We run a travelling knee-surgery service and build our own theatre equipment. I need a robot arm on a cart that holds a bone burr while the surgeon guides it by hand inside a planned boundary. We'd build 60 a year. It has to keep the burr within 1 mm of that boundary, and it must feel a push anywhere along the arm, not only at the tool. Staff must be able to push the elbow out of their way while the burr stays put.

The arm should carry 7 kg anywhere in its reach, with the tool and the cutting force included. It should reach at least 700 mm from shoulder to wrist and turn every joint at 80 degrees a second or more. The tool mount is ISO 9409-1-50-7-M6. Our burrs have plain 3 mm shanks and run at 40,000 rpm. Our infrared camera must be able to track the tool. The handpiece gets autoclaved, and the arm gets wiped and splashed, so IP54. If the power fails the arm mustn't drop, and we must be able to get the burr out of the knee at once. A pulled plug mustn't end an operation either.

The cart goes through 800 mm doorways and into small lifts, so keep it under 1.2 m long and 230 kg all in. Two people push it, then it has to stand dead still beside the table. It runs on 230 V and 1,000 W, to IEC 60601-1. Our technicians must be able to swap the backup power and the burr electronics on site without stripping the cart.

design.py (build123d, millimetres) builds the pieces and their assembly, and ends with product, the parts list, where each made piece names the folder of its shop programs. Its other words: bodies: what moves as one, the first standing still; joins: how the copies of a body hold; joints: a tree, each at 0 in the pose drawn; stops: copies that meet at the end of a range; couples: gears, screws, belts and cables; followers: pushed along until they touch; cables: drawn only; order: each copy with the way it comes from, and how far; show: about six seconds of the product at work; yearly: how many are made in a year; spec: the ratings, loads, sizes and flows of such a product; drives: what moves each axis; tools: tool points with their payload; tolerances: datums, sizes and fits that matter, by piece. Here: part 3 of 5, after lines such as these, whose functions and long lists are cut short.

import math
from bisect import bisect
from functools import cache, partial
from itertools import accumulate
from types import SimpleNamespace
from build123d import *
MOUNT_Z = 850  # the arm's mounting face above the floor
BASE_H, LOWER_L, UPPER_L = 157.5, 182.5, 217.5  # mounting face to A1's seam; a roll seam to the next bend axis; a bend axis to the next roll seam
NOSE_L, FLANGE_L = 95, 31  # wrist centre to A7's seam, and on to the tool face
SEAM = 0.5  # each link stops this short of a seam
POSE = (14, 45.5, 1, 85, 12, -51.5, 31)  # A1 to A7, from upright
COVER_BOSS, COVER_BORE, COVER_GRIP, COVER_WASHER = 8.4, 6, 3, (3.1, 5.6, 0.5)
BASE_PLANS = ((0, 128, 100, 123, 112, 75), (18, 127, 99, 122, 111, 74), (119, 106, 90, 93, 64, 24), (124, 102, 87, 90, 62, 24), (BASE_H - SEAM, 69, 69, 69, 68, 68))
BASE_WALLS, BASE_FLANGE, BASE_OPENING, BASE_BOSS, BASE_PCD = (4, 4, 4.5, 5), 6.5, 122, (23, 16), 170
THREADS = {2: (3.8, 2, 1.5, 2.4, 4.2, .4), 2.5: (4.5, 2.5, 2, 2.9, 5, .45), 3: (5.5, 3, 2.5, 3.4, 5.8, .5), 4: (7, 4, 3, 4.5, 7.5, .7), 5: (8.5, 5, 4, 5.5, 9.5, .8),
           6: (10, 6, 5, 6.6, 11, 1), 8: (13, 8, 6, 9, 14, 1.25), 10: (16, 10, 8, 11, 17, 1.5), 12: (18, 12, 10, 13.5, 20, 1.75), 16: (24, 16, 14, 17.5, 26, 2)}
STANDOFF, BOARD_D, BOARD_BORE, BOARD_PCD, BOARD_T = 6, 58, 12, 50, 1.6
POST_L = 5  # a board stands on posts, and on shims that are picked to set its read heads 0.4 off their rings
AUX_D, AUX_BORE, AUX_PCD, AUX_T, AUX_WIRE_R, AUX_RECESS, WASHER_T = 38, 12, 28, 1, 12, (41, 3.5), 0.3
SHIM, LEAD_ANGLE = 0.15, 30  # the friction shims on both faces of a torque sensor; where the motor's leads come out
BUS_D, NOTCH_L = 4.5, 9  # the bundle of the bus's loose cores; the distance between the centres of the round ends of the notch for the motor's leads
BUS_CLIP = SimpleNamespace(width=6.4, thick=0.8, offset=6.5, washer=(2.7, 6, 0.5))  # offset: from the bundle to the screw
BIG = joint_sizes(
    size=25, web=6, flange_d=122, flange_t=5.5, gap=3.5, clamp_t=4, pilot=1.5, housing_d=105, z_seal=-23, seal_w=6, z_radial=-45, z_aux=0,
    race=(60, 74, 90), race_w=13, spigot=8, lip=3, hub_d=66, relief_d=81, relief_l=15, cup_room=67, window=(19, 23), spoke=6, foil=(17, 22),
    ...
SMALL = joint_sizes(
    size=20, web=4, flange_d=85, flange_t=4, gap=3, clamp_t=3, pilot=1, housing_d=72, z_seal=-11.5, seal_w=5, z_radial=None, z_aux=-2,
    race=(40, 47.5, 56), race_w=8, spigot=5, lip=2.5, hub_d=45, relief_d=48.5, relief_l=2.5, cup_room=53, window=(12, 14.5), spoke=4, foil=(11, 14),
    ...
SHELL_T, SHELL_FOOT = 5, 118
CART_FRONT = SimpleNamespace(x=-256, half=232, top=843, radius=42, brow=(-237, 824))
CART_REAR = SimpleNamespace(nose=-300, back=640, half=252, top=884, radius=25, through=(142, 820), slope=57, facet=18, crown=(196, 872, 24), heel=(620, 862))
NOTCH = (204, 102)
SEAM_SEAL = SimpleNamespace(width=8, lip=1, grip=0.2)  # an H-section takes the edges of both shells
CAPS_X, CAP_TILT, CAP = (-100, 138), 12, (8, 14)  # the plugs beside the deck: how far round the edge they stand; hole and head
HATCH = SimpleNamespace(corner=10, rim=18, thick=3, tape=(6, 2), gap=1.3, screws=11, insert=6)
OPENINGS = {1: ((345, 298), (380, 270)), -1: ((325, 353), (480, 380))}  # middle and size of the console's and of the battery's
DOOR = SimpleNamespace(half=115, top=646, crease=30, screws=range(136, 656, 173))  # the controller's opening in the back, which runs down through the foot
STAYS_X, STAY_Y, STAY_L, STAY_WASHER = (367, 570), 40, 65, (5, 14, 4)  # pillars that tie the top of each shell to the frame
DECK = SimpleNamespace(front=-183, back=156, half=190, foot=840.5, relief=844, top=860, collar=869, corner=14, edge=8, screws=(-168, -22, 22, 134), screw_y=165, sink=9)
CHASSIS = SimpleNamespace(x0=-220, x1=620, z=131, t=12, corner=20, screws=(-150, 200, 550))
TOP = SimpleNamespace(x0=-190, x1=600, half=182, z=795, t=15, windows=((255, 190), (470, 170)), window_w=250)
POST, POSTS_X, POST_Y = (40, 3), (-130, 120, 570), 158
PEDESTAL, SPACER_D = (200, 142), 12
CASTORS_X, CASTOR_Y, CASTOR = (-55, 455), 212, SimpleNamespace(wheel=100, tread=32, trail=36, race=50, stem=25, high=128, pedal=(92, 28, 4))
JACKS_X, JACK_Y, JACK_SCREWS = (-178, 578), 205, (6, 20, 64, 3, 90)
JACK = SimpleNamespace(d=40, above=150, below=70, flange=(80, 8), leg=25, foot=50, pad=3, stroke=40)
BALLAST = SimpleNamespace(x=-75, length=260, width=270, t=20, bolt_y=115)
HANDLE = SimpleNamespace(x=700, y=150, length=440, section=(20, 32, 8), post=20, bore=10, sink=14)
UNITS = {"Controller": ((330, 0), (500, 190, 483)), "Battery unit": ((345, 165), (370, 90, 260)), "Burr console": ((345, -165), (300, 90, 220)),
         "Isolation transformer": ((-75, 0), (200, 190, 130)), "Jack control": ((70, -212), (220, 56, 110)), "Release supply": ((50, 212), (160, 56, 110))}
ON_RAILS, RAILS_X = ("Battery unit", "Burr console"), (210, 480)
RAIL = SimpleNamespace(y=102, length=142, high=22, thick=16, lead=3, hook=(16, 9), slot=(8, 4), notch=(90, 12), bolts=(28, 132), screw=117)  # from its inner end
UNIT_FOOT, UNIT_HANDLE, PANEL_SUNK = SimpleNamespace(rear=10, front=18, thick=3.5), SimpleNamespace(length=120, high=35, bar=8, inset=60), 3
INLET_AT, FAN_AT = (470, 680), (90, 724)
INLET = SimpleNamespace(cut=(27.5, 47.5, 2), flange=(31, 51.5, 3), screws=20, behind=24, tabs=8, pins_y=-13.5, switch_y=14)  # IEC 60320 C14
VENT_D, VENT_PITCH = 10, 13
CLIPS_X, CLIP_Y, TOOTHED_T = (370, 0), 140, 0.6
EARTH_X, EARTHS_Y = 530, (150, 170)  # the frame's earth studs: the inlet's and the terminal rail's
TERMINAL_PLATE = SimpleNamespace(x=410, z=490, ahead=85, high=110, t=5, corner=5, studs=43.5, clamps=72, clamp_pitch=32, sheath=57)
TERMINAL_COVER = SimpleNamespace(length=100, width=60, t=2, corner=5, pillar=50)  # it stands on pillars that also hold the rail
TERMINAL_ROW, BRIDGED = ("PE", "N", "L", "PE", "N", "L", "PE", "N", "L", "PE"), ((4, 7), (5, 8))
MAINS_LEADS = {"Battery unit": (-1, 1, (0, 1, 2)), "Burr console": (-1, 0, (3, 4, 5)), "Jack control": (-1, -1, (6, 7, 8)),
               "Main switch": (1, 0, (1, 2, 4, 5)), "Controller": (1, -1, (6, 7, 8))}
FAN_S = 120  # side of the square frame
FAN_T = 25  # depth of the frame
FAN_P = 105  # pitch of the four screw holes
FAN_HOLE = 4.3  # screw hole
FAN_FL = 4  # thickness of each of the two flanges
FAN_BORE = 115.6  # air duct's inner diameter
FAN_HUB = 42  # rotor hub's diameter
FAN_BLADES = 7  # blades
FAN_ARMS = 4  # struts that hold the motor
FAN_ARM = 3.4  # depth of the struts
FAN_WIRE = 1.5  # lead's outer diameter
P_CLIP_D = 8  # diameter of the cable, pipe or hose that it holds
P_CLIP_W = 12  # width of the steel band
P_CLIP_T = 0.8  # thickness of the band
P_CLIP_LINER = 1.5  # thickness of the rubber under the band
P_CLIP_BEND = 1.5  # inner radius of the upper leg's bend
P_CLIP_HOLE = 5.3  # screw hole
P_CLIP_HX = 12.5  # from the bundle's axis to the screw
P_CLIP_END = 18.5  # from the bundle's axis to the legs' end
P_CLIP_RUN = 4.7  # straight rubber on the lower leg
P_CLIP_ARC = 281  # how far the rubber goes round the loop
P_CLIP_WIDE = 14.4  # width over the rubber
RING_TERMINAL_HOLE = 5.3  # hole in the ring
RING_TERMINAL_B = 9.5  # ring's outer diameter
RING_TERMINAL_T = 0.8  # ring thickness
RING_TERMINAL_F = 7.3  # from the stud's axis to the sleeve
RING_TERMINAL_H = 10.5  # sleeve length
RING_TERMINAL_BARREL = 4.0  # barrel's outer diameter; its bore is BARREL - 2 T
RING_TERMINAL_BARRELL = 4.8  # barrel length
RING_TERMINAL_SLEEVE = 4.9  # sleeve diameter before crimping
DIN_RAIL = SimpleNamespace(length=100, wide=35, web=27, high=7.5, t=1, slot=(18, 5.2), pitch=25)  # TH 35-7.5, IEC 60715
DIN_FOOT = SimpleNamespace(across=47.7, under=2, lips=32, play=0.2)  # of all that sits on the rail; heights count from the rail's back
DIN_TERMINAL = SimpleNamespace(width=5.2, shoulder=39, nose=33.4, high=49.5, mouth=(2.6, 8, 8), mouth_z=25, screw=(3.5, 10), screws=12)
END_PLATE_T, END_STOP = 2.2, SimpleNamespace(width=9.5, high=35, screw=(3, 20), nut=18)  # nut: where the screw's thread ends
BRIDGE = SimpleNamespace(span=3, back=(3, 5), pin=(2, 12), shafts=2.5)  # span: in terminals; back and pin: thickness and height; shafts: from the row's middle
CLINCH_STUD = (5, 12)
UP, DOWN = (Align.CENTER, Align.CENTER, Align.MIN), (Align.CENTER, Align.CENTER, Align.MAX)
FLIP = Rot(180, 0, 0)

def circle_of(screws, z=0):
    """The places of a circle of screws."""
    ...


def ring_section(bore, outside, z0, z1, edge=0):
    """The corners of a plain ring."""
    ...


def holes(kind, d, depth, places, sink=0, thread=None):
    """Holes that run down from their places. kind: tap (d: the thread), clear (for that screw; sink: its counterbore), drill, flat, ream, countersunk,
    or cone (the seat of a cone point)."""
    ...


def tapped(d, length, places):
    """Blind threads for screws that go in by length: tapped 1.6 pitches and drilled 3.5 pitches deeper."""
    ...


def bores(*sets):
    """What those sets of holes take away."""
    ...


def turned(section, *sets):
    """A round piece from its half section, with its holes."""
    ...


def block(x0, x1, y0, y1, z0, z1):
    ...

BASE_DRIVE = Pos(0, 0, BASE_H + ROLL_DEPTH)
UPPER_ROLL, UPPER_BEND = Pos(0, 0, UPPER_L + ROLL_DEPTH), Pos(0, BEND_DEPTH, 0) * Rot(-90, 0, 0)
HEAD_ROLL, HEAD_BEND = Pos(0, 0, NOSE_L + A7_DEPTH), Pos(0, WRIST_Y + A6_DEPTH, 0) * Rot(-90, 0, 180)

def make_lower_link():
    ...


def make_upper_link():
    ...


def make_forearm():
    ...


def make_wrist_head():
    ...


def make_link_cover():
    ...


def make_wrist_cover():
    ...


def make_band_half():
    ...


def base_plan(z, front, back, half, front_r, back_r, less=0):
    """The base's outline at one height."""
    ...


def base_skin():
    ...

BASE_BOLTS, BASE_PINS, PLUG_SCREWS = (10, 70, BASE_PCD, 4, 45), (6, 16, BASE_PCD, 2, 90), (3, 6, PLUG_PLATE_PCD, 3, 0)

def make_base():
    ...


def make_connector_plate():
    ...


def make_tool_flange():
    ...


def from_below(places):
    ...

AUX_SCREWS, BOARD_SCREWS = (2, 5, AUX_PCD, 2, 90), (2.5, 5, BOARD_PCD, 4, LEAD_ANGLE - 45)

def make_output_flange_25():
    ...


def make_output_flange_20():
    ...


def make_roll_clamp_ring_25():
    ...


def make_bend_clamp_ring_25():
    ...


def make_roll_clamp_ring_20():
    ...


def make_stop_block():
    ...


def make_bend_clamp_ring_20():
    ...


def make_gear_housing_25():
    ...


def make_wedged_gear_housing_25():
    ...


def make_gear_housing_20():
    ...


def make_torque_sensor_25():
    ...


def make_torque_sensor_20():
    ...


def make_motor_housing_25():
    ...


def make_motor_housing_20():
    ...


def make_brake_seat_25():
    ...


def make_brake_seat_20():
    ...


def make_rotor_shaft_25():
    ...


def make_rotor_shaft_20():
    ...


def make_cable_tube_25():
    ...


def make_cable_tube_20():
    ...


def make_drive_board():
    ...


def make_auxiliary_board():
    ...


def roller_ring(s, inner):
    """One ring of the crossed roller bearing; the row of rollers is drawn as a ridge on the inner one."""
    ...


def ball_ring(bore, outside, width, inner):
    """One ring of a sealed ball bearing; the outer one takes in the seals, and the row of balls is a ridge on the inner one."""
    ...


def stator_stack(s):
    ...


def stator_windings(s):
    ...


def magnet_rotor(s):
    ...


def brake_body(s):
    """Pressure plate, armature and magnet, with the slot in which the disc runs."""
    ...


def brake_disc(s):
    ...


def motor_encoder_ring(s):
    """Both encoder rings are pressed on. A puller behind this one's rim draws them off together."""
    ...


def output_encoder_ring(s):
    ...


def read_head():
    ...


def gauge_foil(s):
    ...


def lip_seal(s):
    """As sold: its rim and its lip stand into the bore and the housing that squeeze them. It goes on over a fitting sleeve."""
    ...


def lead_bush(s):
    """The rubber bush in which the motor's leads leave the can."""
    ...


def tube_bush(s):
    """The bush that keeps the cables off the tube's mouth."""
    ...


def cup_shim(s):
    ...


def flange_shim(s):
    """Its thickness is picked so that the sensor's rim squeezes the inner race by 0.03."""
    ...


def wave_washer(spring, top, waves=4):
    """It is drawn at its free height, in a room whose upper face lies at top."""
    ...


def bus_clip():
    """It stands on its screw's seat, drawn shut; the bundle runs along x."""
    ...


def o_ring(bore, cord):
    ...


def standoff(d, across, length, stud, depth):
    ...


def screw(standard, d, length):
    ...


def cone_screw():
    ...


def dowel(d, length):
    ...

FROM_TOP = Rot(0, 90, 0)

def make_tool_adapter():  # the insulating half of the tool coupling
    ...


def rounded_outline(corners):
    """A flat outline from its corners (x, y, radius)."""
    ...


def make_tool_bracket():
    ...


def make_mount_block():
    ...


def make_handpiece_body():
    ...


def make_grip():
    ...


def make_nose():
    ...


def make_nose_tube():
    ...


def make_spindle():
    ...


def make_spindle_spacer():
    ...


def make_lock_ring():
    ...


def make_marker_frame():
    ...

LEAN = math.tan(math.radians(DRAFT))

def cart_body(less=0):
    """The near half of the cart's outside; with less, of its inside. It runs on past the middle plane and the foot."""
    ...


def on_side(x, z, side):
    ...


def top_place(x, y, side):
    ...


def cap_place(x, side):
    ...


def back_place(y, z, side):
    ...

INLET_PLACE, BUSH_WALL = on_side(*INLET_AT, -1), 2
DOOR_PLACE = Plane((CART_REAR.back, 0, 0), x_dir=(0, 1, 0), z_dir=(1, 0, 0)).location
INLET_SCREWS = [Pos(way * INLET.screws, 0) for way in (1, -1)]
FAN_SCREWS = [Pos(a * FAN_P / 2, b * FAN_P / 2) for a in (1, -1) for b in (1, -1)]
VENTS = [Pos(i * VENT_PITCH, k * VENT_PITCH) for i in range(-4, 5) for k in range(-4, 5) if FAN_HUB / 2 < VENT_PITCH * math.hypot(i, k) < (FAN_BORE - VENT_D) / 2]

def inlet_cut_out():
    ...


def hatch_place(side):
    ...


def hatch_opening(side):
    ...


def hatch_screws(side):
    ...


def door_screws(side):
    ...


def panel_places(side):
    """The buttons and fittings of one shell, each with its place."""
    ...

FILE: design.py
def shell_holes(side):
    through, fan = SHELL_T + 2, back_place(*FAN_AT, side)
    return [holes("drill", SPACER_D + 2 * BUSH_WALL, 12, [Pos(x, -side * DECK.screw_y, CART_FRONT.top) for x in DECK.screws]),
            holes("drill", 22.3, through, [place for _, place in panel_places(side)]), holes("clear", 3, through, [INLET_PLACE * p for p in INLET_SCREWS if side < 0]),
            holes("drill", HANDLE.post + 2 * BUSH_WALL, through, [back_place(HANDLE.y, TOP.z + TOP.t / 2, side)]),
            holes("drill", CAP[0], through, [cap_place(x, side) for x in CAPS_X]), holes("drill", 6, through, [top_place(x, STAY_Y, side) for x in STAYS_X]),
            holes("drill", 5, through, [*(hatch_place(side) * p for p in hatch_screws(side)), *(DOOR_PLACE * p for p in door_screws(side))]),
            holes("drill", VENT_D, through, [fan * p for p in VENTS]), holes("clear", 4, through, [fan * p for p in FAN_SCREWS]),
            holes("drill", 6.5, through, [on_side(x, CHASSIS.z + CHASSIS.t / 2, side) for x in CHASSIS.screws])]

def cart_shell(side):
    with BuildPart() as shell:
        add(cart_body())
        add(cart_body(SHELL_T), mode=Mode.SUBTRACT)
        add(block(-400, 800, -400, -SEAM, SHELL_FOOT, 1000), mode=Mode.INTERSECT)
        add(block(-NOTCH[0] / 2, NOTCH[0] / 2, -NOTCH[1], 0, TOP.z, 1000), mode=Mode.SUBTRACT)  # for the pedestal
        add(block(CHASSIS.x1, 800, -DOOR.half, 0, 0, DOOR.top), mode=Mode.SUBTRACT)
        if side < 0:
            mirror(about=Plane.XZ, mode=Mode.REPLACE)
            extrude(inlet_cut_out(), SHELL_T + 1, both=True, mode=Mode.SUBTRACT)
        extrude(hatch_opening(side), SHELL_T + 1, both=True, mode=Mode.SUBTRACT)
        add(bores(*shell_holes(side)), mode=Mode.SUBTRACT)
    return shell.part


def make_near_shell():
    return cart_shell(1)


def make_far_shell():
    return cart_shell(-1)


def hatch(side):
    with BuildPart() as lid:
        with BuildSketch():
            RectangleRounded(*(size + 2 * HATCH.rim for size in OPENINGS[side][1]), HATCH.corner)
            with Locations(hatch_screws(side)):
                Circle(THREADS[4][3] / 2, mode=Mode.SUBTRACT)
        extrude(amount=HATCH.thick)
    return lid.part


def make_hatch():
    return hatch(1)


def make_battery_hatch():
    return hatch(-1)


def hatch_tape(side):
    """The inserts stand proud of the wall, so that the hatch squeezes this tape by a third."""
    (wide, high), (width, thick) = OPENINGS[side][1], HATCH.tape
    with BuildPart() as tape:
        with BuildSketch():
            RectangleRounded(wide + 2 * width, high + 2 * width, HATCH.corner + width)
            RectangleRounded(wide, high, HATCH.corner, mode=Mode.SUBTRACT)
        extrude(amount=thick)
    return tape.part


def door_section(rim, inner, outer):
    """A layer on the cart's back, between two levels off the wall. It is creased at the seam, to lie on both shells."""
    x = DOOR.half + rim
    return Plane.XZ.offset(-SHELL_FOOT) * rounded_outline([(-x, inner - x * LEAN, 0), (0, inner, DOOR.crease + inner - HATCH.gap), (x, inner - x * LEAN, 0),
                                                           (x, outer - x * LEAN, 0), (0, outer, DOOR.crease + outer - HATCH.gap), (-x, outer - x * LEAN, 0)])


def make_back_door():
    face = HATCH.gap + HATCH.thick
    with BuildPart() as door:
        extrude(door_section(HATCH.rim, HATCH.gap, face), DOOR.top + HATCH.rim - SHELL_FOOT, dir=(0, 1, 0))
        fillet(door.edges().filter_by(Axis.Z), HATCH.corner)
        add(bores(holes("clear", 4, face, [p * Pos(0, 0, face) for side in (1, -1) for p in door_screws(side)])), mode=Mode.SUBTRACT)
    return door.part


def door_tape():
    width, thick = HATCH.tape
    with BuildPart() as tape:
        extrude(door_section(width, HATCH.gap - thick, HATCH.gap), DOOR.top + width - SHELL_FOOT, dir=(0, 1, 0))
        add(block(-DOOR.half, DOOR.half, 0, DOOR.top, -SHELL_T, SHELL_T), mode=Mode.SUBTRACT)
    return tape.part


def seam_seal(end):
    """The front (-1) run, from the foot to the pedestal, or the rear one, from the door."""
    s, span = SEAM_SEAL, sorted((end * NOTCH[0] / 2, end * 800))
    strip = block(*span, -s.width / 2, 0, SHELL_FOOT if end < 0 else DOOR.top + HATCH.tape[0], 1000)
    with BuildPart() as seal:
        add((cart_body(-s.lip) & strip).cut(cart_body(SHELL_T + s.lip)))
        add((cart_body(s.grip) & block(-800, 800, -s.width, -SEAM - s.grip / 2, 100, 1000)).cut(cart_body(SHELL_T - s.grip)), mode=Mode.SUBTRACT)
        mirror(about=Plane.XZ)
    return seal.part


def post_bush(d):
    """Seals and steadies a shell where a post of that diameter passes it."""
    hole = d / 2 + BUSH_WALL
    return turned([(d / 2 - 0.2, 1.5), (hole + 2, 1.5, 0.5), (hole + 2, 0), (hole + 0.2, 0), (hole + 0.2, -SHELL_T - 1, 0.5), (d / 2 - 0.2, -SHELL_T - 1)])


def hole_plug():
    r = CAP[0] / 2 + 0.2
    return turned([(0, 1), (CAP[1] / 2, 1, 0.6), (CAP[1] / 2, 0), (r, 0), (r, -SHELL_T - 1, 0.6), (0, -SHELL_T - 1)])


DECK_GAP, COLLAR_W, RELIEF_HALF = 1.5, 8.5, DECK.half - 12  # round the base; the collar's flat top; the hollow underneath


def deck_holes(side):
    return [holes("clear", 5, DECK.top - DECK.relief + 1, [Pos(x, y, DECK.top) for x in DECK.screws if x * side > 0 for y in (DECK.screw_y, -DECK.screw_y)], DECK.sink)]


def deck_outline(side):
    end = DECK.back if side > 0 else DECK.front
    corner = DECK.corner if side < 0 else DECK.edge + 1
    return [(side * SEAM, -DECK.half, 0), (end, -DECK.half, corner), (end, DECK.half, corner), (side * SEAM, DECK.half, 0)]


def deck_half(side):
    rise = DECK.collar - DECK.top
    with BuildPart() as deck:
        extrude(Pos(0, 0, DECK.foot) * rounded_outline(deck_outline(side)), DECK.top - DECK.foot, dir=(0, 0, 1))
        chamfer([e for e in deck.faces().sort_by(Axis.Z)[-1].edges() if abs(e.center().X) > 1], DECK.edge)
        collar = [base_plan(z, *BASE_PLANS[0][1:], -DECK_GAP - more) for z, more in ((DECK.top, COLLAR_W + rise), (DECK.collar, COLLAR_W))]
        add(Solid.make_loft([f.outer_wire() for f in collar], ruled=True) & block(*sorted((side * SEAM, side * 200)), -200, 200, 800, 900))
        extrude(base_plan(DECK.foot, *BASE_PLANS[0][1:], -DECK_GAP), 40, dir=(0, 0, 1), mode=Mode.SUBTRACT)
        with Locations((0, 0, DECK.relief)):
            Box(400, 2 * RELIEF_HALF, 5, align=DOWN, mode=Mode.SUBTRACT)  # clears the crown of the shells
        add(bores(*deck_holes(side)), mode=Mode.SUBTRACT)
    return deck.part


def make_front_deck():
    return deck_half(-1)


def make_rear_deck():
    return deck_half(1)


def deck_sealant():
    """The bead under the deck's rim, in its seam and round the base"""
    low, front, back = DECK.foot - 2, DECK.front + 1, DECK.back - 1
    with BuildPart() as bead:
        with BuildSketch(Plane.XY.offset(low)), Locations(((front + back) / 2, 0)):
            RectangleRounded(back - front, 2 * DECK.half - 2, DECK.corner)
            RectangleRounded(back - front - 6, 2 * DECK.half - 8, DECK.corner - 3, mode=Mode.SUBTRACT)
        extrude(amount=DECK.relief - low)
        add([block(-200, 200, *sorted((way * RELIEF_HALF, way * 200)), DECK.foot, DECK.top) for way in (1, -1)], mode=Mode.SUBTRACT)
        add(block(-SEAM, SEAM, 2 - DECK.half, DECK.half - 2, low, DECK.top - DECK.edge))
        extrude(base_plan(MOUNT_Z, *BASE_PLANS[0][1:], -DECK_GAP), DECK.collar - MOUNT_Z - 1, dir=(0, 0, 1))
        extrude(base_plan(*BASE_PLANS[0]).moved(Pos(0, 0, low)), MOUNT_Z - low, dir=(0, 0, 1), mode=Mode.SUBTRACT)
        near = (cart_body() & block(-200, 200, -200, 0, 800, 900)).fuse(cart_body(-SEAM_SEAL.lip) & block(-200, 200, -SEAM_SEAL.width / 2, 0, 800, 900))
        add([Pos(0, 0, MOUNT_Z) * base_skin(), near, near.mirror(Plane.XZ)], mode=Mode.SUBTRACT)
    return bead.part


# ---------------------------------------------------------------- the frame
def pairs(xs, y, z=0):
    return [Pos(x, way * y, z) for x in xs for way in (1, -1)]


def unit_screws(name, z=0):
    (x, y), (length, width, _) = UNITS[name]
    return [Pos(x + a * (length / 2 - 25), y + a * (width / 2 - 25), z) for a in (1, -1)]


CHASSIS_HALF, CHASSIS_TOP, TOP_Z = CART_REAR.half - SHELL_T, CHASSIS.z + CHASSIS.t, TOP.z + TOP.t
CHASSIS_OUTLINE = [(x, y * CHASSIS_HALF, CHASSIS.corner) for x, y in ((CHASSIS.x0, -1), (CHASSIS.x1, -1), (CHASSIS.x1, 1), (CHASSIS.x0, 1))]
AIR_HOLES = [(x, 0, 70) for x in (200, 330, 460)]
JACK_PLACES = [Pos(x, way * JACK_Y, CHASSIS.z) * Rot(0, 0, 90 - 90 * way) for x in JACKS_X for way in (1, -1)]
RAIL_PLACES = {name: [Plane((x, way * RAIL.y, CHASSIS_TOP), x_dir=(0, way, 0), z_dir=(way, 0, 0)).location for x in RAILS_X] for name, way in zip(ON_RAILS, (1, -1))}
RAIL_HOLES = [tapped(6, 13, [Pos(x, 0) * Rot(90, 0, 0) for x in RAIL.bolts]), tapped(6, 13, [Pos(RAIL.screw, RAIL.high) * Rot(-90, 0, 0)])]
RAIL_BOLTS = [rail * p for rails in RAIL_PLACES.values() for rail in rails for p in RAIL_HOLES[0].places]
CHASSIS_HOLES = [holes("tap", 12, CHASSIS.t + 1, pairs(CASTORS_X, CASTOR_Y, CHASSIS_TOP)),
                 holes("tap", JACK_SCREWS[0], CHASSIS.t + 1, [place * p for place in JACK_PLACES for p in circle_of(JACK_SCREWS, CHASSIS.t)]),
                 holes("tap", 10, CHASSIS.t + 1, pairs([BALLAST.x], BALLAST.bolt_y, CHASSIS_TOP)),
                 holes("clear", 6, CHASSIS.t + 1, [p for name in UNITS if name not in ON_RAILS for p in unit_screws(name, CHASSIS_TOP)] + from_below(RAIL_BOLTS)),
                 holes("drill", 6, CHASSIS.t + 1, pairs(POSTS_X, POST_Y, CHASSIS_TOP)),  # vents for the welded posts
                 tapped(5, 9, [Plane((x, way * CHASSIS_HALF, CHASSIS.z + CHASSIS.t / 2), z_dir=(0, way, 0)).location for x in CHASSIS.screws for way in (1, -1)])]


def plate(outline, z, thick, cut_outs, sets):
    with BuildPart() as piece:
        extrude(Pos(0, 0, z) * rounded_outline(outline), thick, dir=(0, 0, 1))
        for face in cut_outs:
            extrude(Pos(0, 0, z) * face, thick, dir=(0, 0, 1), mode=Mode.SUBTRACT)
        if sets:
            add(bores(*sets), mode=Mode.SUBTRACT)
    return piece.part


def disc(x, y, d):
    return Pos(x, y) * Face(Wire.make_circle(d / 2))


def oblong(x, y, length, width, r):
    return [(x + a * length / 2, y + b * width / 2, r) for a, b in ((-1, -1), (1, -1), (1, 1), (-1, 1))]


def make_chassis():
    jacks = [(p.position.X, p.position.Y, JACK.d + 1) for p in JACK_PLACES]
    return plate(CHASSIS_OUTLINE, CHASSIS.z, CHASSIS.t, [disc(*h) for h in AIR_HOLES + jacks], CHASSIS_HOLES)


def rail_outline(corner=0):
    """From the side, without the hook's slot. The jacks' leads pass under its notch."""
    (hook, rise), (middle, wide) = RAIL.hook, RAIL.notch
    notch = [(middle + way * wide / 2, y, 5 * bool(y)) for way, y in ((-1, 0), (-1, wide), (1, wide), (1, 0))]
    return rounded_outline([(0, 0, 0), *notch, (RAIL.length, 0, 0), (RAIL.length, RAIL.high, RAIL.lead), (hook, RAIL.high, corner), (hook, RAIL.high + rise, 1),
                            (0, RAIL.high + rise, 1)])


def make_rail():
    start, wide = RAIL.slot
    with BuildPart() as rail:
        with BuildSketch():
            add(rail_outline())
            SlotArc(Edge.make_line(*((x, RAIL.high + wide / 2) for x in (start, RAIL.hook[0]))), wide, mode=Mode.SUBTRACT)
        extrude(amount=RAIL.thick / 2, both=True)
        add(bores(*RAIL_HOLES), mode=Mode.SUBTRACT)
    return rail.part


HANDLE_Z = TOP.z + TOP.t / 2
CLIP_PLACES, EARTH_PLACES = [Pos(x, CLIP_Y, TOP.z) * FLIP for x in CLIPS_X], [Pos(EARTH_X, y, TOP.z) * FLIP for y in EARTHS_Y]
TOP_HOLES = [holes("clear", 10, TOP.t + 1, circle_of(BASE_BOLTS, TOP_Z)), holes("tap", 5, TOP.t + 1, [*pairs(DECK.screws, DECK.screw_y, TOP_Z), *CLIP_PLACES, *EARTH_PLACES]),
             holes("tap", 5, TOP.t + 1, pairs(STAYS_X, STAY_Y, TOP_Z)),
             tapped(8, 14, [Pos(TOP.x1, way * HANDLE.y, HANDLE_Z) * FROM_TOP for way in (1, -1)])]


def make_top_plate():
    windows = [rounded_outline(oblong(x, 0, length, TOP.window_w, 20)) for x, length in TOP.windows]
    return plate(oblong((TOP.x0 + TOP.x1) / 2, 0, TOP.x1 - TOP.x0, 2 * TOP.half, 10), TOP.z, TOP.t, [disc(0, 0, BASE_OPENING), *windows], TOP_HOLES)


def make_post():
    with BuildPart() as post:
        with BuildSketch():
            RectangleRounded(POST[0], POST[0], 2 * POST[1])
            RectangleRounded(POST[0] - 2 * POST[1], POST[0] - 2 * POST[1], POST[1], mode=Mode.SUBTRACT)
        extrude(amount=TOP.z - CHASSIS_TOP)
    return post.part


# On the terminal plate x runs up the rail, y to the rear and z out of its face.
TERMINALS_PLACE = Plane((TERMINAL_PLATE.x, POST_Y - POST[0] / 2, TERMINAL_PLATE.z), x_dir=(0, 0, 1), z_dir=(0, 1, 0)).location
LEAD_CLAMPS = {name: Pos(level * TERMINAL_PLATE.clamp_pitch, side * TERMINAL_PLATE.clamps) for name, (side, level, _) in MAINS_LEADS.items()}
RAIL_STUDS, LEAD_SCREWS = [Pos(way * TERMINAL_PLATE.studs, 0) for way in (1, -1)], [p * Pos(P_CLIP_HX, 0) for p in LEAD_CLAMPS.values()]
TERMINAL_PLATE_HOLES = [holes("drill", CLINCH_STUD[0], TERMINAL_PLATE.t + 1, RAIL_STUDS), holes("tap", 5, TERMINAL_PLATE.t + 1, LEAD_SCREWS)]


def make_terminal_plate():
    """It laps the far rear post to the middle."""
    s, rear = TERMINAL_PLATE, POSTS_X[-1] - TERMINAL_PLATE.x
    return plate(oblong(0, (rear - s.ahead) / 2, s.high, rear + s.ahead, s.corner), -s.t, s.t, [], TERMINAL_PLATE_HOLES)


def make_terminal_cover():
    """It keeps fingers and tools off the terminals' screws while the battery is swapped."""
    s = TERMINAL_COVER
    return plate(oblong(0, 0, s.length, s.width, s.corner), 0, s.t, [], [holes("clear", 5, s.t + 1, [p * Pos(0, 0, s.t) for p in RAIL_STUDS])])


BALLAST_HOLES = [holes("clear", 10, BALLAST.t + 1, pairs([0], BALLAST.bolt_y, BALLAST.t)),
                 holes("clear", 6, BALLAST.t + 1, [Pos(-BALLAST.x, 0, 0) * p for p in unit_screws("Isolation transformer", BALLAST.t)])]


def make_ballast():
    return plate(oblong(0, 0, BALLAST.length, BALLAST.width, 10), 0, BALLAST.t, [], BALLAST_HOLES)


PEDESTAL_SECTION = ring_section(PEDESTAL[1], PEDESTAL[0], TOP_Z, MOUNT_Z, 1)
PEDESTAL_HOLES = [holes("clear", 10, MOUNT_Z - TOP_Z + 1, circle_of(BASE_BOLTS, MOUNT_Z)), holes("ream", 6, 8, circle_of(BASE_PINS, MOUNT_Z))]
DECK_SPACER = ring_section(5.5, SPACER_D, 0, DECK.relief - TOP_Z, 0.4)
HANDLE_POST = ring_section(HANDLE.bore, HANDLE.post, 0, HANDLE.x - TOP.x1, 0.5)
HANDLE_HOLES = [holes("clear", 8, HANDLE.section[0] + 1, [Pos(HANDLE.section[0] / 2, way * HANDLE.y, 0) * FROM_TOP for way in (1, -1)], HANDLE.sink)]


def make_pedestal():
    return turned(PEDESTAL_SECTION, *PEDESTAL_HOLES)


def make_deck_spacer():
    return turned(DECK_SPACER)


def make_handle_post():
    return turned(HANDLE_POST)


def make_handle_bar():
    with BuildPart() as bar:
        with BuildSketch(Plane.XZ):
            RectangleRounded(*HANDLE.section)
        extrude(amount=HANDLE.length / 2, both=True)
        add(bores(*HANDLE_HOLES), mode=Mode.SUBTRACT)
    return bar.part


# ---------------------------------------------------------------- bought parts of the cart
def castor_stem():
    z = CASTOR.high
    return turned([(0, z - 8), (CASTOR.race / 2, z - 8), (CASTOR.race / 2, z, 2), (6, z), (6, z + CASTOR.stem, 1), (0, z + CASTOR.stem)])


def castor_fork():
    """The pedal locks wheel and swivel. It doesn't move here"""
    r, top, (reach, wide, thick) = CASTOR.wheel / 2, CASTOR.high - 8, CASTOR.pedal
    cheek = [(-28, top - 6, 0), (CASTOR.trail - 14, r - 12, 10), (CASTOR.trail + 18, r - 12, 10), (34, top - 6, 0)]
    with BuildPart() as fork:
        with Locations((0, 0, top)):
            Cylinder(CASTOR.race / 2 + 4, 10, align=DOWN)
        for way in (1, -1):
            extrude(Plane.XZ.offset(way * (CASTOR.tread / 2 + 2.5)) * rounded_outline(cheek), 2, both=True)
        with Locations(Pos(CASTOR.trail, 0, r) * Rot(90, 0, 0)):
            Cylinder(6, CASTOR.tread + 14)
        with Locations((reach / 2, 0, top - 10)):
            Box(reach, wide, thick)
    return fork.part


def castor_wheel():
    r, w = CASTOR.wheel / 2, CASTOR.tread / 2
    return turned([(6.05, -w), (14, -w), (17, -6), (r - 14, -6), (r - 11, -w), (r, -w, 4), (r, w, 4), (r - 11, w), (r - 14, 6), (17, 6), (14, w), (6.05, w)])


def jack_body():
    """Motor, gear and guide tube, with the flange's face at z = 0."""
    r, bore, (flange, thick) = JACK.d / 2, JACK.leg / 2 + 0.03, JACK.flange
    section = [(0, JACK.above), (r, JACK.above, 2), (r, 0), (flange / 2, 0), (flange / 2, -thick, 1), (r, -thick), (r, -JACK.below, 2), (bore, -JACK.below), (bore, 0),
               (bore + 3, 0), (bore + 3, JACK.stroke + 5), (0, JACK.stroke + 5)]
    return turned(section, holes("clear", JACK_SCREWS[0], thick + 1, circle_of(JACK_SCREWS)))


def jack_leg():
    r, sole = JACK.leg / 2, JACK.pad - CHASSIS.z
    return turned([(0, sole), (JACK.foot / 2, sole), (JACK.foot / 2, sole + 6), (r, sole + 14), (r, 0), (r + 3, 0), (r + 3, 5), (0, 5)])


def jack_pad():
    return turned([(0, -CHASSIS.z), (JACK.foot / 2, -CHASSIS.z, 1), (JACK.foot / 2, JACK.pad - CHASSIS.z), (0, JACK.pad - CHASSIS.z)])


def nut(d, across, thick):
    with BuildPart() as piece:
        with BuildSketch():
            RegularPolygon(across / 2, 6, major_radius=False)
            Circle(d / 2, mode=Mode.SUBTRACT)
        extrude(amount=thick)
    return piece.part


def unit_place(name):
    x, y = UNITS[name][0]
    return Pos(x, y, CHASSIS_TOP + (RAIL.high if name in ON_RAILS else 2 * BALLAST.t * (x == BALLAST.x)))


def unit_feet(name):
    """The tapped holes under a unit that is screwed on from below."""
    return [] if name in ON_RAILS else [Pos(p.position - Vector(*UNITS[name][0])) * FLIP for p in unit_screws(name)]


def flange_screws(name):
    return [rail * RAIL_HOLES[1].places[0] * Pos(0, 0, UNIT_FOOT.thick) for rail in RAIL_PLACES[name]]


def cabinet(name):
    """The case of an electrical unit, with a sunk front panel. Its sockets, plugs and air slots are left off"""
    (_, aside), (length, width, height) = UNITS[name]
    front, grip = math.copysign(1, aside), UNIT_HANDLE
    with BuildPart() as case:
        Box(length, width, height, align=UP)
        edges = case.edges().filter_by(Axis.X)
        fillet(edges.group_by(Axis.Z)[-1] if name in ON_RAILS else edges, 5)
        if aside:  # it faces its hatch
            with Locations((0, front * width / 2, height / 2)):
                Box(length - 24, 2 * PANEL_SUNK, height - 24, mode=Mode.SUBTRACT)
        else:
            with Locations((length / 2, 0, height / 2)):
                Box(2 * PANEL_SUNK, width - 24, height - 24, mode=Mode.SUBTRACT)
        if name in ON_RAILS:
            with Locations((0, front * (UNIT_FOOT.front - UNIT_FOOT.rear) / 2)):
                Box(length, width + UNIT_FOOT.front + UNIT_FOOT.rear, UNIT_FOOT.thick, align=UP)
            with BuildSketch(*(Plane.YZ.offset(way * (length / 2 - grip.inset)) for way in (1, -1))), Locations((front * width / 2, height / 2)):
                RectangleRounded(2 * grip.high, grip.length, 2 * grip.bar)
                RectangleRounded(2 * (grip.high - grip.bar), grip.length - 2 * grip.bar, grip.bar, mode=Mode.SUBTRACT)
            extrude(amount=grip.bar, both=True)
            add(bores(holes("clear", 6, UNIT_FOOT.thick + 1, [unit_place(name).inverse() * p for p in flange_screws(name)])), mode=Mode.SUBTRACT)
        else:
            add(bores(holes("flat", 6, 14, unit_feet(name))), mode=Mode.SUBTRACT)
    return case.part


def panel_part(head, depth):
    """A part for a 22 mm hole, with the panel's face at z = 0; head: its outline above the panel. Its button or plug is part of it"""
    return turned([(0, -depth), (10, -depth, 1), (10, -PANEL_THREAD), (11, -PANEL_THREAD), (11, 0), *head])


PANEL_THREAD, PANEL_NUT = 13, (29, 6)
STOP_HEAD = [(14.75, 0), (14.75, 11), (9, 11), (9, 20), (20, 20), (20, 35, 4), (0, 39)]
BUTTON_HEAD = [(14.75, 0), (14.75, 11, 1), (11.5, 11), (11.5, 9), (0, 9)]
GUARDED_HEAD = [(16, 0), (16, 22, 1), (13, 22), (13, 9), (0, 9)]
KNOB_HEAD = [(14.75, 0), (14.75, 11, 1), (11, 11), (10, 27, 2), (0, 27)]
CAPPED_HEAD = [(14, 0), (14, 4, 1), (11, 4), (11, 14, 1), (0, 14)]
SOCKET_HEAD = [(14, 0), (14, 4, 1), (9, 4), (9, 28, 2), (0, 28)]


def mains_inlet():
    """Inlet, fuse drawer and two-pole switch in one frame."""
    (wide, high, r), thick = INLET.cut, INLET.flange[2]
    with BuildPart() as inlet:
        with BuildSketch():
            RectangleRounded(*INLET.flange[:2], r)
            SlotCenterToCenter(2 * INLET.screws, 10)
        extrude(amount=thick)
        with BuildSketch():
            RectangleRounded(wide - 0.4, high - 0.4, r + 0.3)
        extrude(amount=-INLET.behind)
        with Locations((0, INLET.pins_y, thick)):
            Box(24.6, 16.6, 16.5, align=DOWN, mode=Mode.SUBTRACT)
        with Locations((0, INLET.pins_y + 2), (7, INLET.pins_y - 2), (-7, INLET.pins_y - 2)):
            Box(2, 4, INLET.behind, align=DOWN)  # pins
        with Locations((0, INLET.pins_y + 2), (7, INLET.switch_y), (-7, INLET.switch_y)), Locations((0, 0, -INLET.behind)):
            Box(0.8, 4.8, INLET.tabs, align=DOWN)  # tabs: earth, and the two switched poles
        with Locations(Pos(0, INLET.switch_y, thick) * Rot(0, 9, 0)):
            Box(17.6, 12.6, 4)  # rocker
        with Locations((0, 0, thick)):
            Box(23, 7, 1)  # fuse drawer
        add(bores(holes("countersunk", 3, thick + 1, [p * Pos(0, 0, thick) for p in INLET_SCREWS])), mode=Mode.SUBTRACT)
    return inlet.part


def make_fan_frame():
    with BuildPart() as frame:
        with BuildSketch(Plane.XY, Plane.XY.offset(FAN_T - FAN_FL)):
            RectangleRounded(FAN_S, FAN_S, (FAN_S - FAN_P) * 0.42)
        extrude(amount=FAN_FL)
        with Locations((0, 0, FAN_T / 2)):
            Cylinder(FAN_S / 2 - 0.2, FAN_T)
            Cylinder(FAN_BORE / 2, FAN_T, mode=Mode.SUBTRACT)
        with Locations((0, 0, FAN_ARM / 2)):
            Cylinder(FAN_HUB / 2, FAN_ARM)  # motor's base, with the circuit board inside
        reach = (FAN_BORE + 1 - FAN_HUB) / 2 + 1
        for k in range(FAN_ARMS):
            with Locations(Location((0, 0, 0), (0, 0, 360 / FAN_ARMS * k - 90)) * Location((FAN_HUB / 2 - 1 + reach / 2, 0, FAN_ARM / 2))):
                Box(reach, 2 * FAN_WIRE + 1.4, FAN_ARM)
        with Locations(*[(x, y, FAN_T / 2) for x in (-FAN_P / 2, FAN_P / 2) for y in (-FAN_P / 2, FAN_P / 2)]):
            Cylinder(FAN_HOLE / 2, FAN_T, mode=Mode.SUBTRACT)
        with Locations((0, -FAN_HUB / 2 + 1 - FAN_S / 2, FAN_WIRE / 2)):
            Box(2 * FAN_WIRE + 0.1, FAN_S, FAN_WIRE + 0.1, mode=Mode.SUBTRACT)  # the leads' channel, out through the flange
    return frame.part


def make_fan_rotor():
    low, high = FAN_ARM + 0.4, FAN_T - 0.5
    tall, tip = high - low - 0.8, FAN_BORE / 2 - 0.012 * FAN_S - 0.1
    with BuildPart() as blade:
        for r, lean in ((FAN_HUB / 2 - 0.6, 48), (tip + 2, 28)):
            c, s = math.cos(math.radians(lean)), math.sin(math.radians(lean))
            half = tall / s / 2 * 0.94
            with BuildSketch(Plane((r, 0, (low + high) / 2), (0, c, s), (1, 0, 0))):
                with BuildLine():
                    ThreePointArc((-half, 0), (0, half * 0.14 + 0.5 + FAN_S / 150), (half, 0))
                    ThreePointArc((half, 0), (0, half * 0.14), (-half, 0))
                make_face()
        loft()
        with Locations((0, 0, (low + high) / 2)):
            Cylinder(tip, high - low, mode=Mode.INTERSECT)
    with BuildPart() as rotor:
        with Locations((0, 0, (low + high) / 2)):
            Cylinder(FAN_HUB / 2, high - low)
        fillet(rotor.edges().group_by(Axis.Z)[-1], FAN_HUB * 0.04)
        for k in range(FAN_BLADES):
            add(blade.part.rotate(Axis.Z, 360 / FAN_BLADES * k))
    return rotor.part


def make_fan_leads():
    start, end = -FAN_HUB / 2 + 0.9, -FAN_S / 2 - 12  # the first 12 mm of about 300
    with BuildPart() as leads:
        with Locations(*[Location((x, (start + end) / 2, FAN_WIRE / 2), (90, 0, 0)) for x in (-FAN_WIRE / 2, FAN_WIRE / 2)]):
            Cylinder(FAN_WIRE / 2 - 0.02, start - end)
    return leads.part


def make_p_clip_band():
    r, b = P_CLIP_D / 2 + P_CLIP_LINER + P_CLIP_T / 2, P_CLIP_BEND + P_CLIP_T / 2  # to the middle of the band: the loop, the upper leg's bend
    zl, zu = r + P_CLIP_T / 2, 1.5 * P_CLIP_T + 0.2
    fall = math.asin((zl - zu - b) / (r + b))
    xb = (r + b) * math.cos(fall)
    deg = math.degrees(fall)
    with BuildPart() as band:
        with BuildLine(Plane.XZ) as path:
            Line((P_CLIP_END, P_CLIP_T / 2), (0, P_CLIP_T / 2))
            CenterArc((0, zl), r, -90, -270 - deg)
            CenterArc((xb, zu + b), b, 180 - deg, 90 + deg)
            Line((xb, zu), (P_CLIP_END, zu))
        with BuildSketch(Plane(origin=(P_CLIP_END, 0, P_CLIP_T / 2), x_dir=(0, 1, 0), z_dir=(-1, 0, 0))):
            Rectangle(P_CLIP_W, P_CLIP_T)
        sweep(path=path.line)
        with Locations((P_CLIP_HX, 0)):
            Cylinder(P_CLIP_HOLE / 2, 10, mode=Mode.SUBTRACT)
        fillet(band.edges().filter_by(Axis.Z).group_by(Axis.X)[-1], 0.4 * P_CLIP_W)  # the legs' rounded ends
    return band.part


def make_p_clip_liner():
    r = P_CLIP_D / 2 + P_CLIP_LINER  # the band's inside
    zl = r + P_CLIP_T
    with BuildPart() as liner:
        with BuildSketch(Plane.YZ) as channel:  # a channel that grips the band's edges
            with Locations((0, (P_CLIP_T + P_CLIP_LINER - 0.8) / 2)):
                Rectangle(P_CLIP_WIDE, P_CLIP_T + P_CLIP_LINER + 0.8)
            with Locations((0, P_CLIP_T / 2)):
                Rectangle(P_CLIP_W + 0.1, P_CLIP_T + 0.1, mode=Mode.SUBTRACT)
            with Locations((0, -0.5)):
                Rectangle(P_CLIP_W - 4, 1.2, mode=Mode.SUBTRACT)
        extrude(amount=P_CLIP_RUN)
        revolve(channel.sketch, axis=Axis((0, 0, zl), (0, 1, 0)), revolution_arc=P_CLIP_ARC)
        split(bisect_by=Plane.XY)  # the screw presses the lips flat on the face below
    return liner.part


def make_ring_terminal_terminal():
    with BuildPart() as terminal:
        with BuildSketch():
            Circle(RING_TERMINAL_B / 2)
            with Locations((RING_TERMINAL_F / 2 - 0.1, 0)):
                Rectangle(RING_TERMINAL_F - 0.2, 0.85 * RING_TERMINAL_BARREL)  # the neck, which runs into the barrel
            Circle(RING_TERMINAL_HOLE / 2, mode=Mode.SUBTRACT)
        extrude(amount=RING_TERMINAL_T)
        with BuildSketch(Plane.YZ.offset(RING_TERMINAL_F - 0.8)):
            with Locations((0, RING_TERMINAL_BARREL / 2)):
                Circle(RING_TERMINAL_BARREL / 2)
                Circle(RING_TERMINAL_BARREL / 2 - RING_TERMINAL_T, mode=Mode.SUBTRACT)
        extrude(amount=RING_TERMINAL_BARRELL)
    return terminal.part


def make_ring_terminal_sleeve():
    with BuildPart() as sleeve:
        with BuildSketch(Plane.YZ.offset(RING_TERMINAL_F)):
            with Locations((0, RING_TERMINAL_BARREL / 2)):
                Circle(RING_TERMINAL_SLEEVE / 2)
                Circle(RING_TERMINAL_BARREL / 2 + 0.03, mode=Mode.SUBTRACT)
        extrude(amount=RING_TERMINAL_H)
        fillet(sleeve.edges().filter_by(GeomType.CIRCLE).group_by(Axis.X)[-1].sort_by(SortBy.RADIUS)[-1], 0.2)
    return sleeve.part


def din_rail():
    s = DIN_RAIL
    with BuildPart() as rail:
        Box(s.length, s.web, s.high, align=UP)
        with Locations((0, 0, s.high)):
            Box(s.length, s.wide, s.t, align=DOWN)
            Box(s.length, s.web - 2 * s.t, s.high - s.t, align=DOWN, mode=Mode.SUBTRACT)
        with BuildSketch(), GridLocations(s.pitch, 0, s.length // s.pitch, 1):
            SlotOverall(*s.slot)
        extrude(amount=s.t, mode=Mode.SUBTRACT)
    return rail.part


def din_block(width, shoulder=DIN_TERMINAL.shoulder, high=DIN_TERMINAL.high):
    """A case whose lips take the rail's flanges. Its metal parts are left off"""
    with BuildPart() as case:
        with Locations((0, 0, DIN_FOOT.under)):
            Box(width, DIN_FOOT.across, shoulder - DIN_FOOT.under, align=UP)
            Box(width, DIN_TERMINAL.nose, high - DIN_FOOT.under, align=UP)
        with Locations((0, 0, DIN_RAIL.high)):
            Box(width, DIN_FOOT.lips, DIN_RAIL.high, align=DOWN, mode=Mode.SUBTRACT)
            Box(width, DIN_RAIL.wide + DIN_FOOT.play, DIN_RAIL.t + DIN_FOOT.play, align=DOWN, mode=Mode.SUBTRACT)
    return case.part


def din_terminal():
    """A clamp for one conductor on each side, with its screw's funnel in the front, and two shafts for bridges."""
    s, (wide, deep, high) = DIN_TERMINAL, DIN_TERMINAL.mouth
    with BuildPart() as terminal:
        add(din_block(s.width))
        with Locations(pairs([0], (DIN_FOOT.across - deep) / 2, s.mouth_z)):
            Box(wide, deep, high, mode=Mode.SUBTRACT)
        with Locations(pairs([0], s.screws, s.high)):
            Cylinder(s.screw[0] / 2, s.screw[1], align=DOWN, mode=Mode.SUBTRACT)
        with Locations(pairs([0], BRIDGE.shafts, s.high)):
            Box(s.width, *BRIDGE.back, align=DOWN, mode=Mode.SUBTRACT)
            Box(BRIDGE.pin[0], *BRIDGE.pin, align=DOWN, mode=Mode.SUBTRACT)
    return terminal.part


def end_stop():
    """The tip of its screw bears on the rail's web, and so draws its lips up against the flanges."""
    s, d = END_STOP, END_STOP.screw[0]
    with BuildPart() as case:
        add(din_block(s.width, s.high, s.high))
        with Locations((0, 0, s.high)):
            CounterBoreHole(d / 2, d + 0.25, s.high - s.nut)
    return case.part


def plug_in_bridge():
    span = BRIDGE.span * DIN_TERMINAL.width
    with BuildPart() as bridge:
        Box(span + 2 * BRIDGE.pin[0], *BRIDGE.back, align=DOWN)
        with GridLocations(span, 0, 2, 1):
            Box(BRIDGE.pin[0], *BRIDGE.pin, align=DOWN)
        chamfer(bridge.edges().group_by(Axis.Z)[0], BRIDGE.pin[0] / 4)
    return bridge.part


def clinch_stud(d, length):
    return turned([(0, 0), (d / 2, 0), (d / 2, length, 0.12 * d), (0, length)])


def in_row(k):
    """The place of a terminal, counted from the top."""
    return TERMINALS_PLACE * Pos(((len(TERMINAL_ROW) - 1) / 2 - k) * DIN_TERMINAL.width, 0)


# ================================================================ the pieces, and where each copy stands
PIECES, SHAPES, PLACES, JOINS, JOINTS, STOPS, COUPLES, FOLLOWERS, DRIVES = {}, {}, {}, [], [], [], [], [], []
BODIES = {"cart": []}
SCENE = Rot(0, 0, -POSE[0])
WHITE, GREY, BLACK, BARE = "#f1f1ee paint", "#a2a4a6 paint", "black anodised", "aluminium"
CAST, BAR, STEEL = "aluminium A356", "aluminium 6061-T6", "mild steel S235"
STAINLESS = ("stainless steel", "stainless steel 316")  # the finish and the material of grade A4


def made(name, make, material, finish):
    PIECES[name], SHAPES[name] = {"folder": make.__name__[5:], "material": material, "finish": finish}, make


def bought(name, what, shape, finish=None, material=None, grams=None, **more):
    given = {"bought": what, "finish": finish, "material": material, "grams": grams, **more}
    PIECES[name], SHAPES[name] = {key: value for key, value in given.items() if value}, shape
    return name


def bolt(d, length, standard="ISO4762", lock="thread lock", grade=""):
    """A screw and what locks it. Thread lock would crack ABS and PC, so there it has a nylon patch or a lock nut."""
    kind = {"ISO4762": "Screw", "ISO10642": "Countersunk screw", "ISO7380": "Button screw", "ISO4026": "Set screw"}[standard]
    size = f"M{d}x{length} {grade}".strip()
    return bought(f"{kind} {size}" + f", {lock}" * bool(lock), f"{standard} {size}", partial(screw, standard, d, length), *STAINLESS * bool(grade))

def tool_bolt(d, length, standard="ISO4762"):
    """The tool is washed and autoclaved, so its screws are stainless."""
    return bolt(d, length, standard, grade="A4")


def hex_nut(standard, d, across, thick):
    return bought(f"Lock nut M{d}", f"{standard} M{d}", partial(nut, d, across, thick))


def pin(d, length, grade=""):
    """A dowel. It is m6 in H7 holes."""
    size = f"{d}x{length} {grade}".strip()
    return bought(f"Dowel {size}", f"ISO2338 {size}", partial(dowel, d, length), *STAINLESS * bool(grade))


def thread(d, z0, z1, male, place=Pos(), pitch=None):
    start, end = (list((place * Pos(0, 0, z)).position) for z in (z0, z1))
    return {"male": male, "d": d, "pitch": pitch or THREADS[d][5], "from": start, "to": end}


def put(name, body, *places):
    """Sets copies of a piece on a body, and gives their names."""
    first = len(PLACES.setdefault(name, []))
    PLACES[name] += places
    copies = [f"{name}-{first + k + 1}" for k in range(len(places))]
    BODIES.setdefault(body, []).extend(copies)
    return copies


def placed(name):
    shape = SHAPES[name]()
    return [SCENE * place * shape for place in PLACES[name]]


def point(place, x=0, y=0, z=0):
    return [round(v, 4) for v in (SCENE * place * Pos(x, y, z)).position]


def way(place, x=0, y=0, z=1):
    return [round(v, 6) for v in (SCENE * place * Pos(x, y, z)).position - (SCENE * place).position]


def step(copies, place, travel):
    """Those copies come along the z of a place: from above, or from below if travel is negative."""
    return {"put": copies, "from": way(place, z=math.copysign(1, travel)), "travel": abs(travel)}


def screwed(name, body, places, travel=30):
    """Sets screws, and gives a step for each direction that they come from."""
    steps = {}
    for copy, place in zip(put(name, body, *places), places):
        steps.setdefault(tuple(way(place)), step([], place, travel))["put"].append(copy)
    return list(steps.values())


def group(name, first, *steps):
    return {"group": name, "steps": [{"put": first}, *steps] if isinstance(first[0], str) else [*first, *steps]}


def join(kind, a, b):
    JOINS.extend([one, b[0], kind] for one in a)


def hinge(name, on, moves, place, **more):
    JOINTS.append({"name": name, "type": "hinge", "on": on, "moves": moves, "at": point(place), "axis": way(place), **more})


def slide(name, on, moves, place, **more):
    hinge(name, on, moves, place, type="slide", **more)


def stop(joint, between, *ends):
    STOPS.extend({"joint": joint, "at": end, "between": between} for end in ends)


for entry in (("Base", make_base), ("Lower link", make_lower_link), ("Upper link", make_upper_link), ("Forearm", make_forearm), ("Wrist head", make_wrist_head)):
    made(*entry, CAST, WHITE)
made("Link cover", make_link_cover, "PA12", WHITE)
made("Wrist cover", make_wrist_cover, "PA12", WHITE)
made("Band half", make_band_half, "aluminium 5052-H32", "#b9bbbd paint")
made("Connector plate", make_connector_plate, "aluminium 5052-H32", BARE)
made("Tool flange", make_tool_flange, "aluminium 7075-T6", BARE)
made("Output flange 25", make_output_flange_25, "aluminium 7075-T6", BARE)
made("Output flange 20", make_output_flange_20, "aluminium 7075-T6", BARE)
made("Roll clamp ring 25", make_roll_clamp_ring_25, "aluminium 7075-T6", BARE)
made("Bend clamp ring 25", make_bend_clamp_ring_25, "aluminium 7075-T6", BARE)
made("Roll clamp ring 20", make_roll_clamp_ring_20, "aluminium 7075-T6", BARE)
made("Bend clamp ring 20", make_bend_clamp_ring_20, "aluminium 7075-T6", BARE)
made("Stop block", make_stop_block, "stainless steel 303", "stainless steel")
made("Gear housing 25", make_gear_housing_25, BAR, BARE)
made("Wedged gear housing 25", make_wedged_gear_housing_25, BAR, BARE)
made("Gear housing 20", make_gear_housing_20, BAR, BARE)
made("Torque sensor 25", make_torque_sensor_25, "aluminium 7075-T6", BARE)
made("Torque sensor 20", make_torque_sensor_20, "aluminium 7075-T6", BARE)
made("Motor housing 25", make_motor_housing_25, BAR, BARE)
made("Motor housing 20", make_motor_housing_20, BAR, BARE)
made("Brake seat 25", make_brake_seat_25, BAR, BARE)
made("Brake seat 20", make_brake_seat_20, BAR, BARE)
made("Rotor shaft 25", make_rotor_shaft_25, "aluminium 7075-T6", BARE)
made("Rotor shaft 20", make_rotor_shaft_20, "aluminium 7075-T6", BARE)
made("Cable tube 25", make_cable_tube_25, BAR, BARE)
made("Cable tube 20", make_cable_tube_20, BAR, BARE)
made("Drive board", make_drive_board, "FR4", "green")
made("Auxiliary board", make_auxiliary_board, "FR4", "green")
made("Tool adapter", make_tool_adapter, "acetal (POM)", "#dcd9c8 plastic")
made("Tool bracket", make_tool_bracket, BAR, BARE)
made("Mount block", make_mount_block, BAR, BLACK)
made("Handpiece body", make_handpiece_body, BAR, BLACK)
made("Grip", make_grip, BAR, BLACK)
made("Nose", make_nose, "stainless steel 303", "stainless steel")
made("Nose tube", make_nose_tube, "stainless steel 303", "stainless steel")
made("Spindle", make_spindle, "stainless steel 420", "stainless steel")
made("Spindle spacer", make_spindle_spacer, "stainless steel 303", "stainless steel")
made("Lock ring", make_lock_ring, "stainless steel 303", "stainless steel")
made("Marker frame", make_marker_frame, "aluminium 5052-H32", BARE)
made("Near shell", make_near_shell, "ABS", "#f1f1ee plastic")
made("Far shell", make_far_shell, "ABS", "#f1f1ee plastic")
made("Hatch", make_hatch, "ABS", "#f1f1ee plastic")
made("Battery hatch", make_battery_hatch, "ABS", "#f1f1ee plastic")
made("Back door", make_back_door, "ABS", "#f1f1ee plastic")
made("Front deck", make_front_deck, BAR, GREY)
made("Rear deck", make_rear_deck, BAR, GREY)
made("Chassis", make_chassis, STEEL, GREY)
made("Post", make_post, STEEL, GREY)
made("Top plate", make_top_plate, STEEL, GREY)
made("Terminal plate", make_terminal_plate, STEEL, GREY)
made("Terminal cover", make_terminal_cover, "FR4", "#d9cf8f plastic")
made("Ballast", make_ballast, STEEL, GREY)
made("Rail", make_rail, BAR, BARE)
made("Pedestal", make_pedestal, BAR, BARE)
made("Deck spacer", make_deck_spacer, BAR, BARE)
made("Handle post", make_handle_post, BAR, BARE)
made("Handle bar", make_handle_bar, BAR, BARE)

for s in (BIG, SMALL):
    n, g, (nm, hold, kn) = s.size, s.grams, s.torque
    what = f"crossed roller bearing {s.race[0]} x {s.race[2]} x {s.race_w}, {kn} kN"
    bought(f"Roller bearing outer ring {n}", what, partial(roller_ring, s, False), "steel", "bearing steel 100Cr6", g["race"][0])
    bought(f"Roller bearing inner ring {n}", what, partial(roller_ring, s, True), "steel", "bearing steel 100Cr6", g["race"][1])
    what = f"sealed ball bearing {s.ball_name}, {s.ball[0]} x {s.ball[1]} x {s.ball_w}"
    bought(f"Ball bearing outer ring {n}", what, partial(ball_ring, *s.ball, s.ball_w, False), "steel", "bearing steel 100Cr6", g["ball"][0])
    bought(f"Ball bearing inner ring {n}", what, partial(ball_ring, *s.ball, s.ball_w, True), "steel", "bearing steel 100Cr6", g["ball"][1])
    what, size = f"sealed ball bearing {s.steady[2]}-2RS, {s.tube[2]} x {s.steady[0]} x {s.steady[1]}", (s.tube[2], *s.steady[:2])
    bought(f"Tube bearing outer ring {n}", what, partial(ball_ring, *size, False), "steel", "bearing steel 100Cr6", g["steady"][0])
    bought(f"Tube bearing inner ring {n}", what, partial(ball_ring, *size, True), "steel", "bearing steel 100Cr6", g["steady"][1])
    what = f"frameless servo motor {s.stator[0]} x {s.stack}, 48 V, {nm} N m"
    bought(f"Stator {n}", what + ", stator", partial(stator_stack, s), "steel", "electrical steel M270-35A", g["motor"][0])
    bought(f"Stator windings {n}", what + ", stator", partial(stator_windings, s), "copper", "copper", g["motor"][1])
    bought(f"Rotor {n}", what + ", rotor", partial(magnet_rotor, s), "blackened steel", "steel", g["motor"][2])
    what = f"flat spring-applied brake {s.can_d} x {s.brake_l} for a hollow shaft, 48 V, {hold} N m"
    bought(f"Brake {n}", what, partial(brake_body, s), "blackened steel", "steel", g["brake"][0],
           threads=[thread(2.5, 0, -5.5, False, p) for p in from_below(circle_of(BOARD_SCREWS, s.z_rear))])
    bought(f"Brake disc {n}", what, partial(brake_disc, s), "#6b5b45 plastic", "steel", g["brake"][1])
    bought(f"Motor encoder ring {n}", f"magnetic encoder ring 42, absolute, on a hub of {s.tail[2]}", partial(motor_encoder_ring, s), "blackened steel", "stainless steel 430",
           16)
    bought(f"Output encoder ring {n}", f"magnetic encoder ring 28, absolute, bore {s.tube[3]}", partial(output_encoder_ring, s), "blackened steel", "stainless steel 430", 5)
    bought(f"Strain gauges {n}", f"ring of foil shear gauges {2 * s.foil[1]}, two full bridges, 1000 ohm", partial(gauge_foil, s), "#b9772a plastic", "PET", 0.5)
    bought(f"Cup shim {n}", f"diamond-coated friction shim {s.boss[0]} x {2 * s.window[0]} x {SHIM}", partial(cup_shim, s), "nickel", "spring steel")
    bought(f"Flange shim {n}", f"diamond-coated friction shim {2 * s.window[1]:g} x {s.race[0] - 0.6} x {SHIM}", partial(flange_shim, s), "nickel", "spring steel")
    bought(f"Wave washer {n}", "wave spring washer {1} x {0} x {2}, ".format(*s.spring) + f"{s.preload} N", partial(wave_washer, s.spring, s.z_ball), "blackened steel",
           "spring steel", flexible=True)
    bought(f"O-ring {n}", f"ORING {s.housing_d - 2 * s.o_ring[0]:g}x{s.o_ring[0]}", partial(o_ring, s.housing_d - 2 * s.o_ring[0], s.o_ring[0]), "black rubber", "rubber NBR")
    bought(f"Lead bush {n}", f"rubber cable bush {s.lead}", partial(lead_bush, s), "black rubber", "rubber NBR", 0.1)
    bought(f"Tube bush {n}", f"rubber cable bush {s.tube[1]}, flanged", partial(tube_bush, s), "black rubber", "rubber NBR", 0.2)
    bought(f"Lip seal {n}", f"rotary lip seal {s.housing_d} x {s.flange_d} x {s.seal_w}", partial(lip_seal, s), "black rubber", "rubber NBR", s.grams["seal"])
bought("Read head", "magnetic encoder read head 5 x 8 x 2, 3.3 V", read_head, "black plastic", "PPS-GF40", 0.3)
for name, d, across, length, stud, depth in (("Standoff", 2.5, 4.5, POST_L, 5, 4), ("Shell stay", 5, 10, STAY_L, 10, 12)):
    bought(name, f"hexagon standoff M{d} x {length}, male to female", partial(standoff, d, across, length, stud, depth), "brass", "brass C360",
           threads=[thread(d, 0, -stud, True), thread(d, length, length - depth, False)])
bought("Board shim", f"laminated shim washer 2.7 x 5 x {STANDOFF - POST_L}, peeled in steps of 0.05", lambda: turned(ring_section(2.7, 5, 0, STANDOFF - POST_L)), "brass", "brass C260")
bought("Cone screw M{}x{}, thread lock".format(*BIG.radial), "cone-point set screw ISO 4027 M{} x {}, 45H".format(*BIG.radial), cone_screw, "blackened steel", "alloy steel 42CrMo4",
       threads=[thread(BIG.radial[0], 0, BIG.radial[1] - 0.375 * BIG.radial[0], True)])
bought("Sealing washer", "nylon sealing washer {} x {} x {}".format(*COVER_WASHER), lambda: turned(ring_section(*COVER_WASHER[:2], 0, COVER_WASHER[2])), "white plastic", "PA6")
bought("Bus clip", f"nylon P-clip {BUS_D}, {BUS_CLIP.width} wide, M2.5", bus_clip, "white plastic", "PA6", 0.2)
bought("Washer M2.5", "ISO7089 M2.5", lambda: turned(ring_section(*BUS_CLIP.washer[:2], 0, BUS_CLIP.washer[2])))
bought("Nylon washer", "NYLON M2", lambda: turned(ring_section(2.2, 5, 0, WASHER_T)))

# ---------------------------------------------------------------- the arm
FLOOR, ARM = Pos(), Pos(0, 0, MOUNT_Z)
AXES = [ARM]  # each link's own frame, at its axis
for k, length in enumerate((BASE_H, LOWER_L, UPPER_L, LOWER_L, UPPER_L, LOWER_L, NOSE_L)):
    AXES.append(AXES[-1] * Pos(0, 0, length) * (Rot(0, -POSE[k], 0) if k % 2 else Rot(0, 0, POSE[k])))
LINKS = ["cart", *(f"link {k}" for k in range(1, 8))]
CASTING = [ARM, AXES[1] * Pos(0, 0, LOWER_L) * FLIP, AXES[2], AXES[3] * Pos(0, 0, LOWER_L) * Rot(0, 180, 0), AXES[4] * Rot(0, 0, 180), AXES[5], AXES[6], AXES[7]]
CASTINGS = [put(name, body, place) for name, body, place in zip(("Base", "Lower link", "Upper link", "Lower link", "Upper link", "Forearm", "Wrist head", "Tool flange"), LINKS,
        CASTING)]
# For each axis: its size, the link that houses its drive and the place there, the link on its output, which way that turns about the drive's z, and where its stop lug stands at 0.
SEATS = ((BIG, 0, BASE_DRIVE, 1, 1, 0), (BIG, 2, UPPER_BEND, 1, 1, 0), (BIG, 2, UPPER_ROLL, 3, 1, 180), (BIG, 4, UPPER_BEND, 3, -1, 0), (BIG, 4, UPPER_ROLL, 5, 1, 180),
         (SMALL, 6, HEAD_BEND, 5, 1, 180), (SMALL, 6, HEAD_ROLL, 7, 1, 0))


def clipped(body, seat):
    """The steps that set a clip for the bus on a post, whose top is that seat."""
    legs = 2 * BUS_CLIP.thick
    stack = (("Standoff", -POST_L), ("Bus clip", 0), ("Washer M2.5", legs), (bolt(*BOARD_SCREWS[:2]), legs + BUS_CLIP.washer[2]))
    return [step(put(name, body, seat * Pos(0, 0, z)), seat, 20) for name, z in stack]
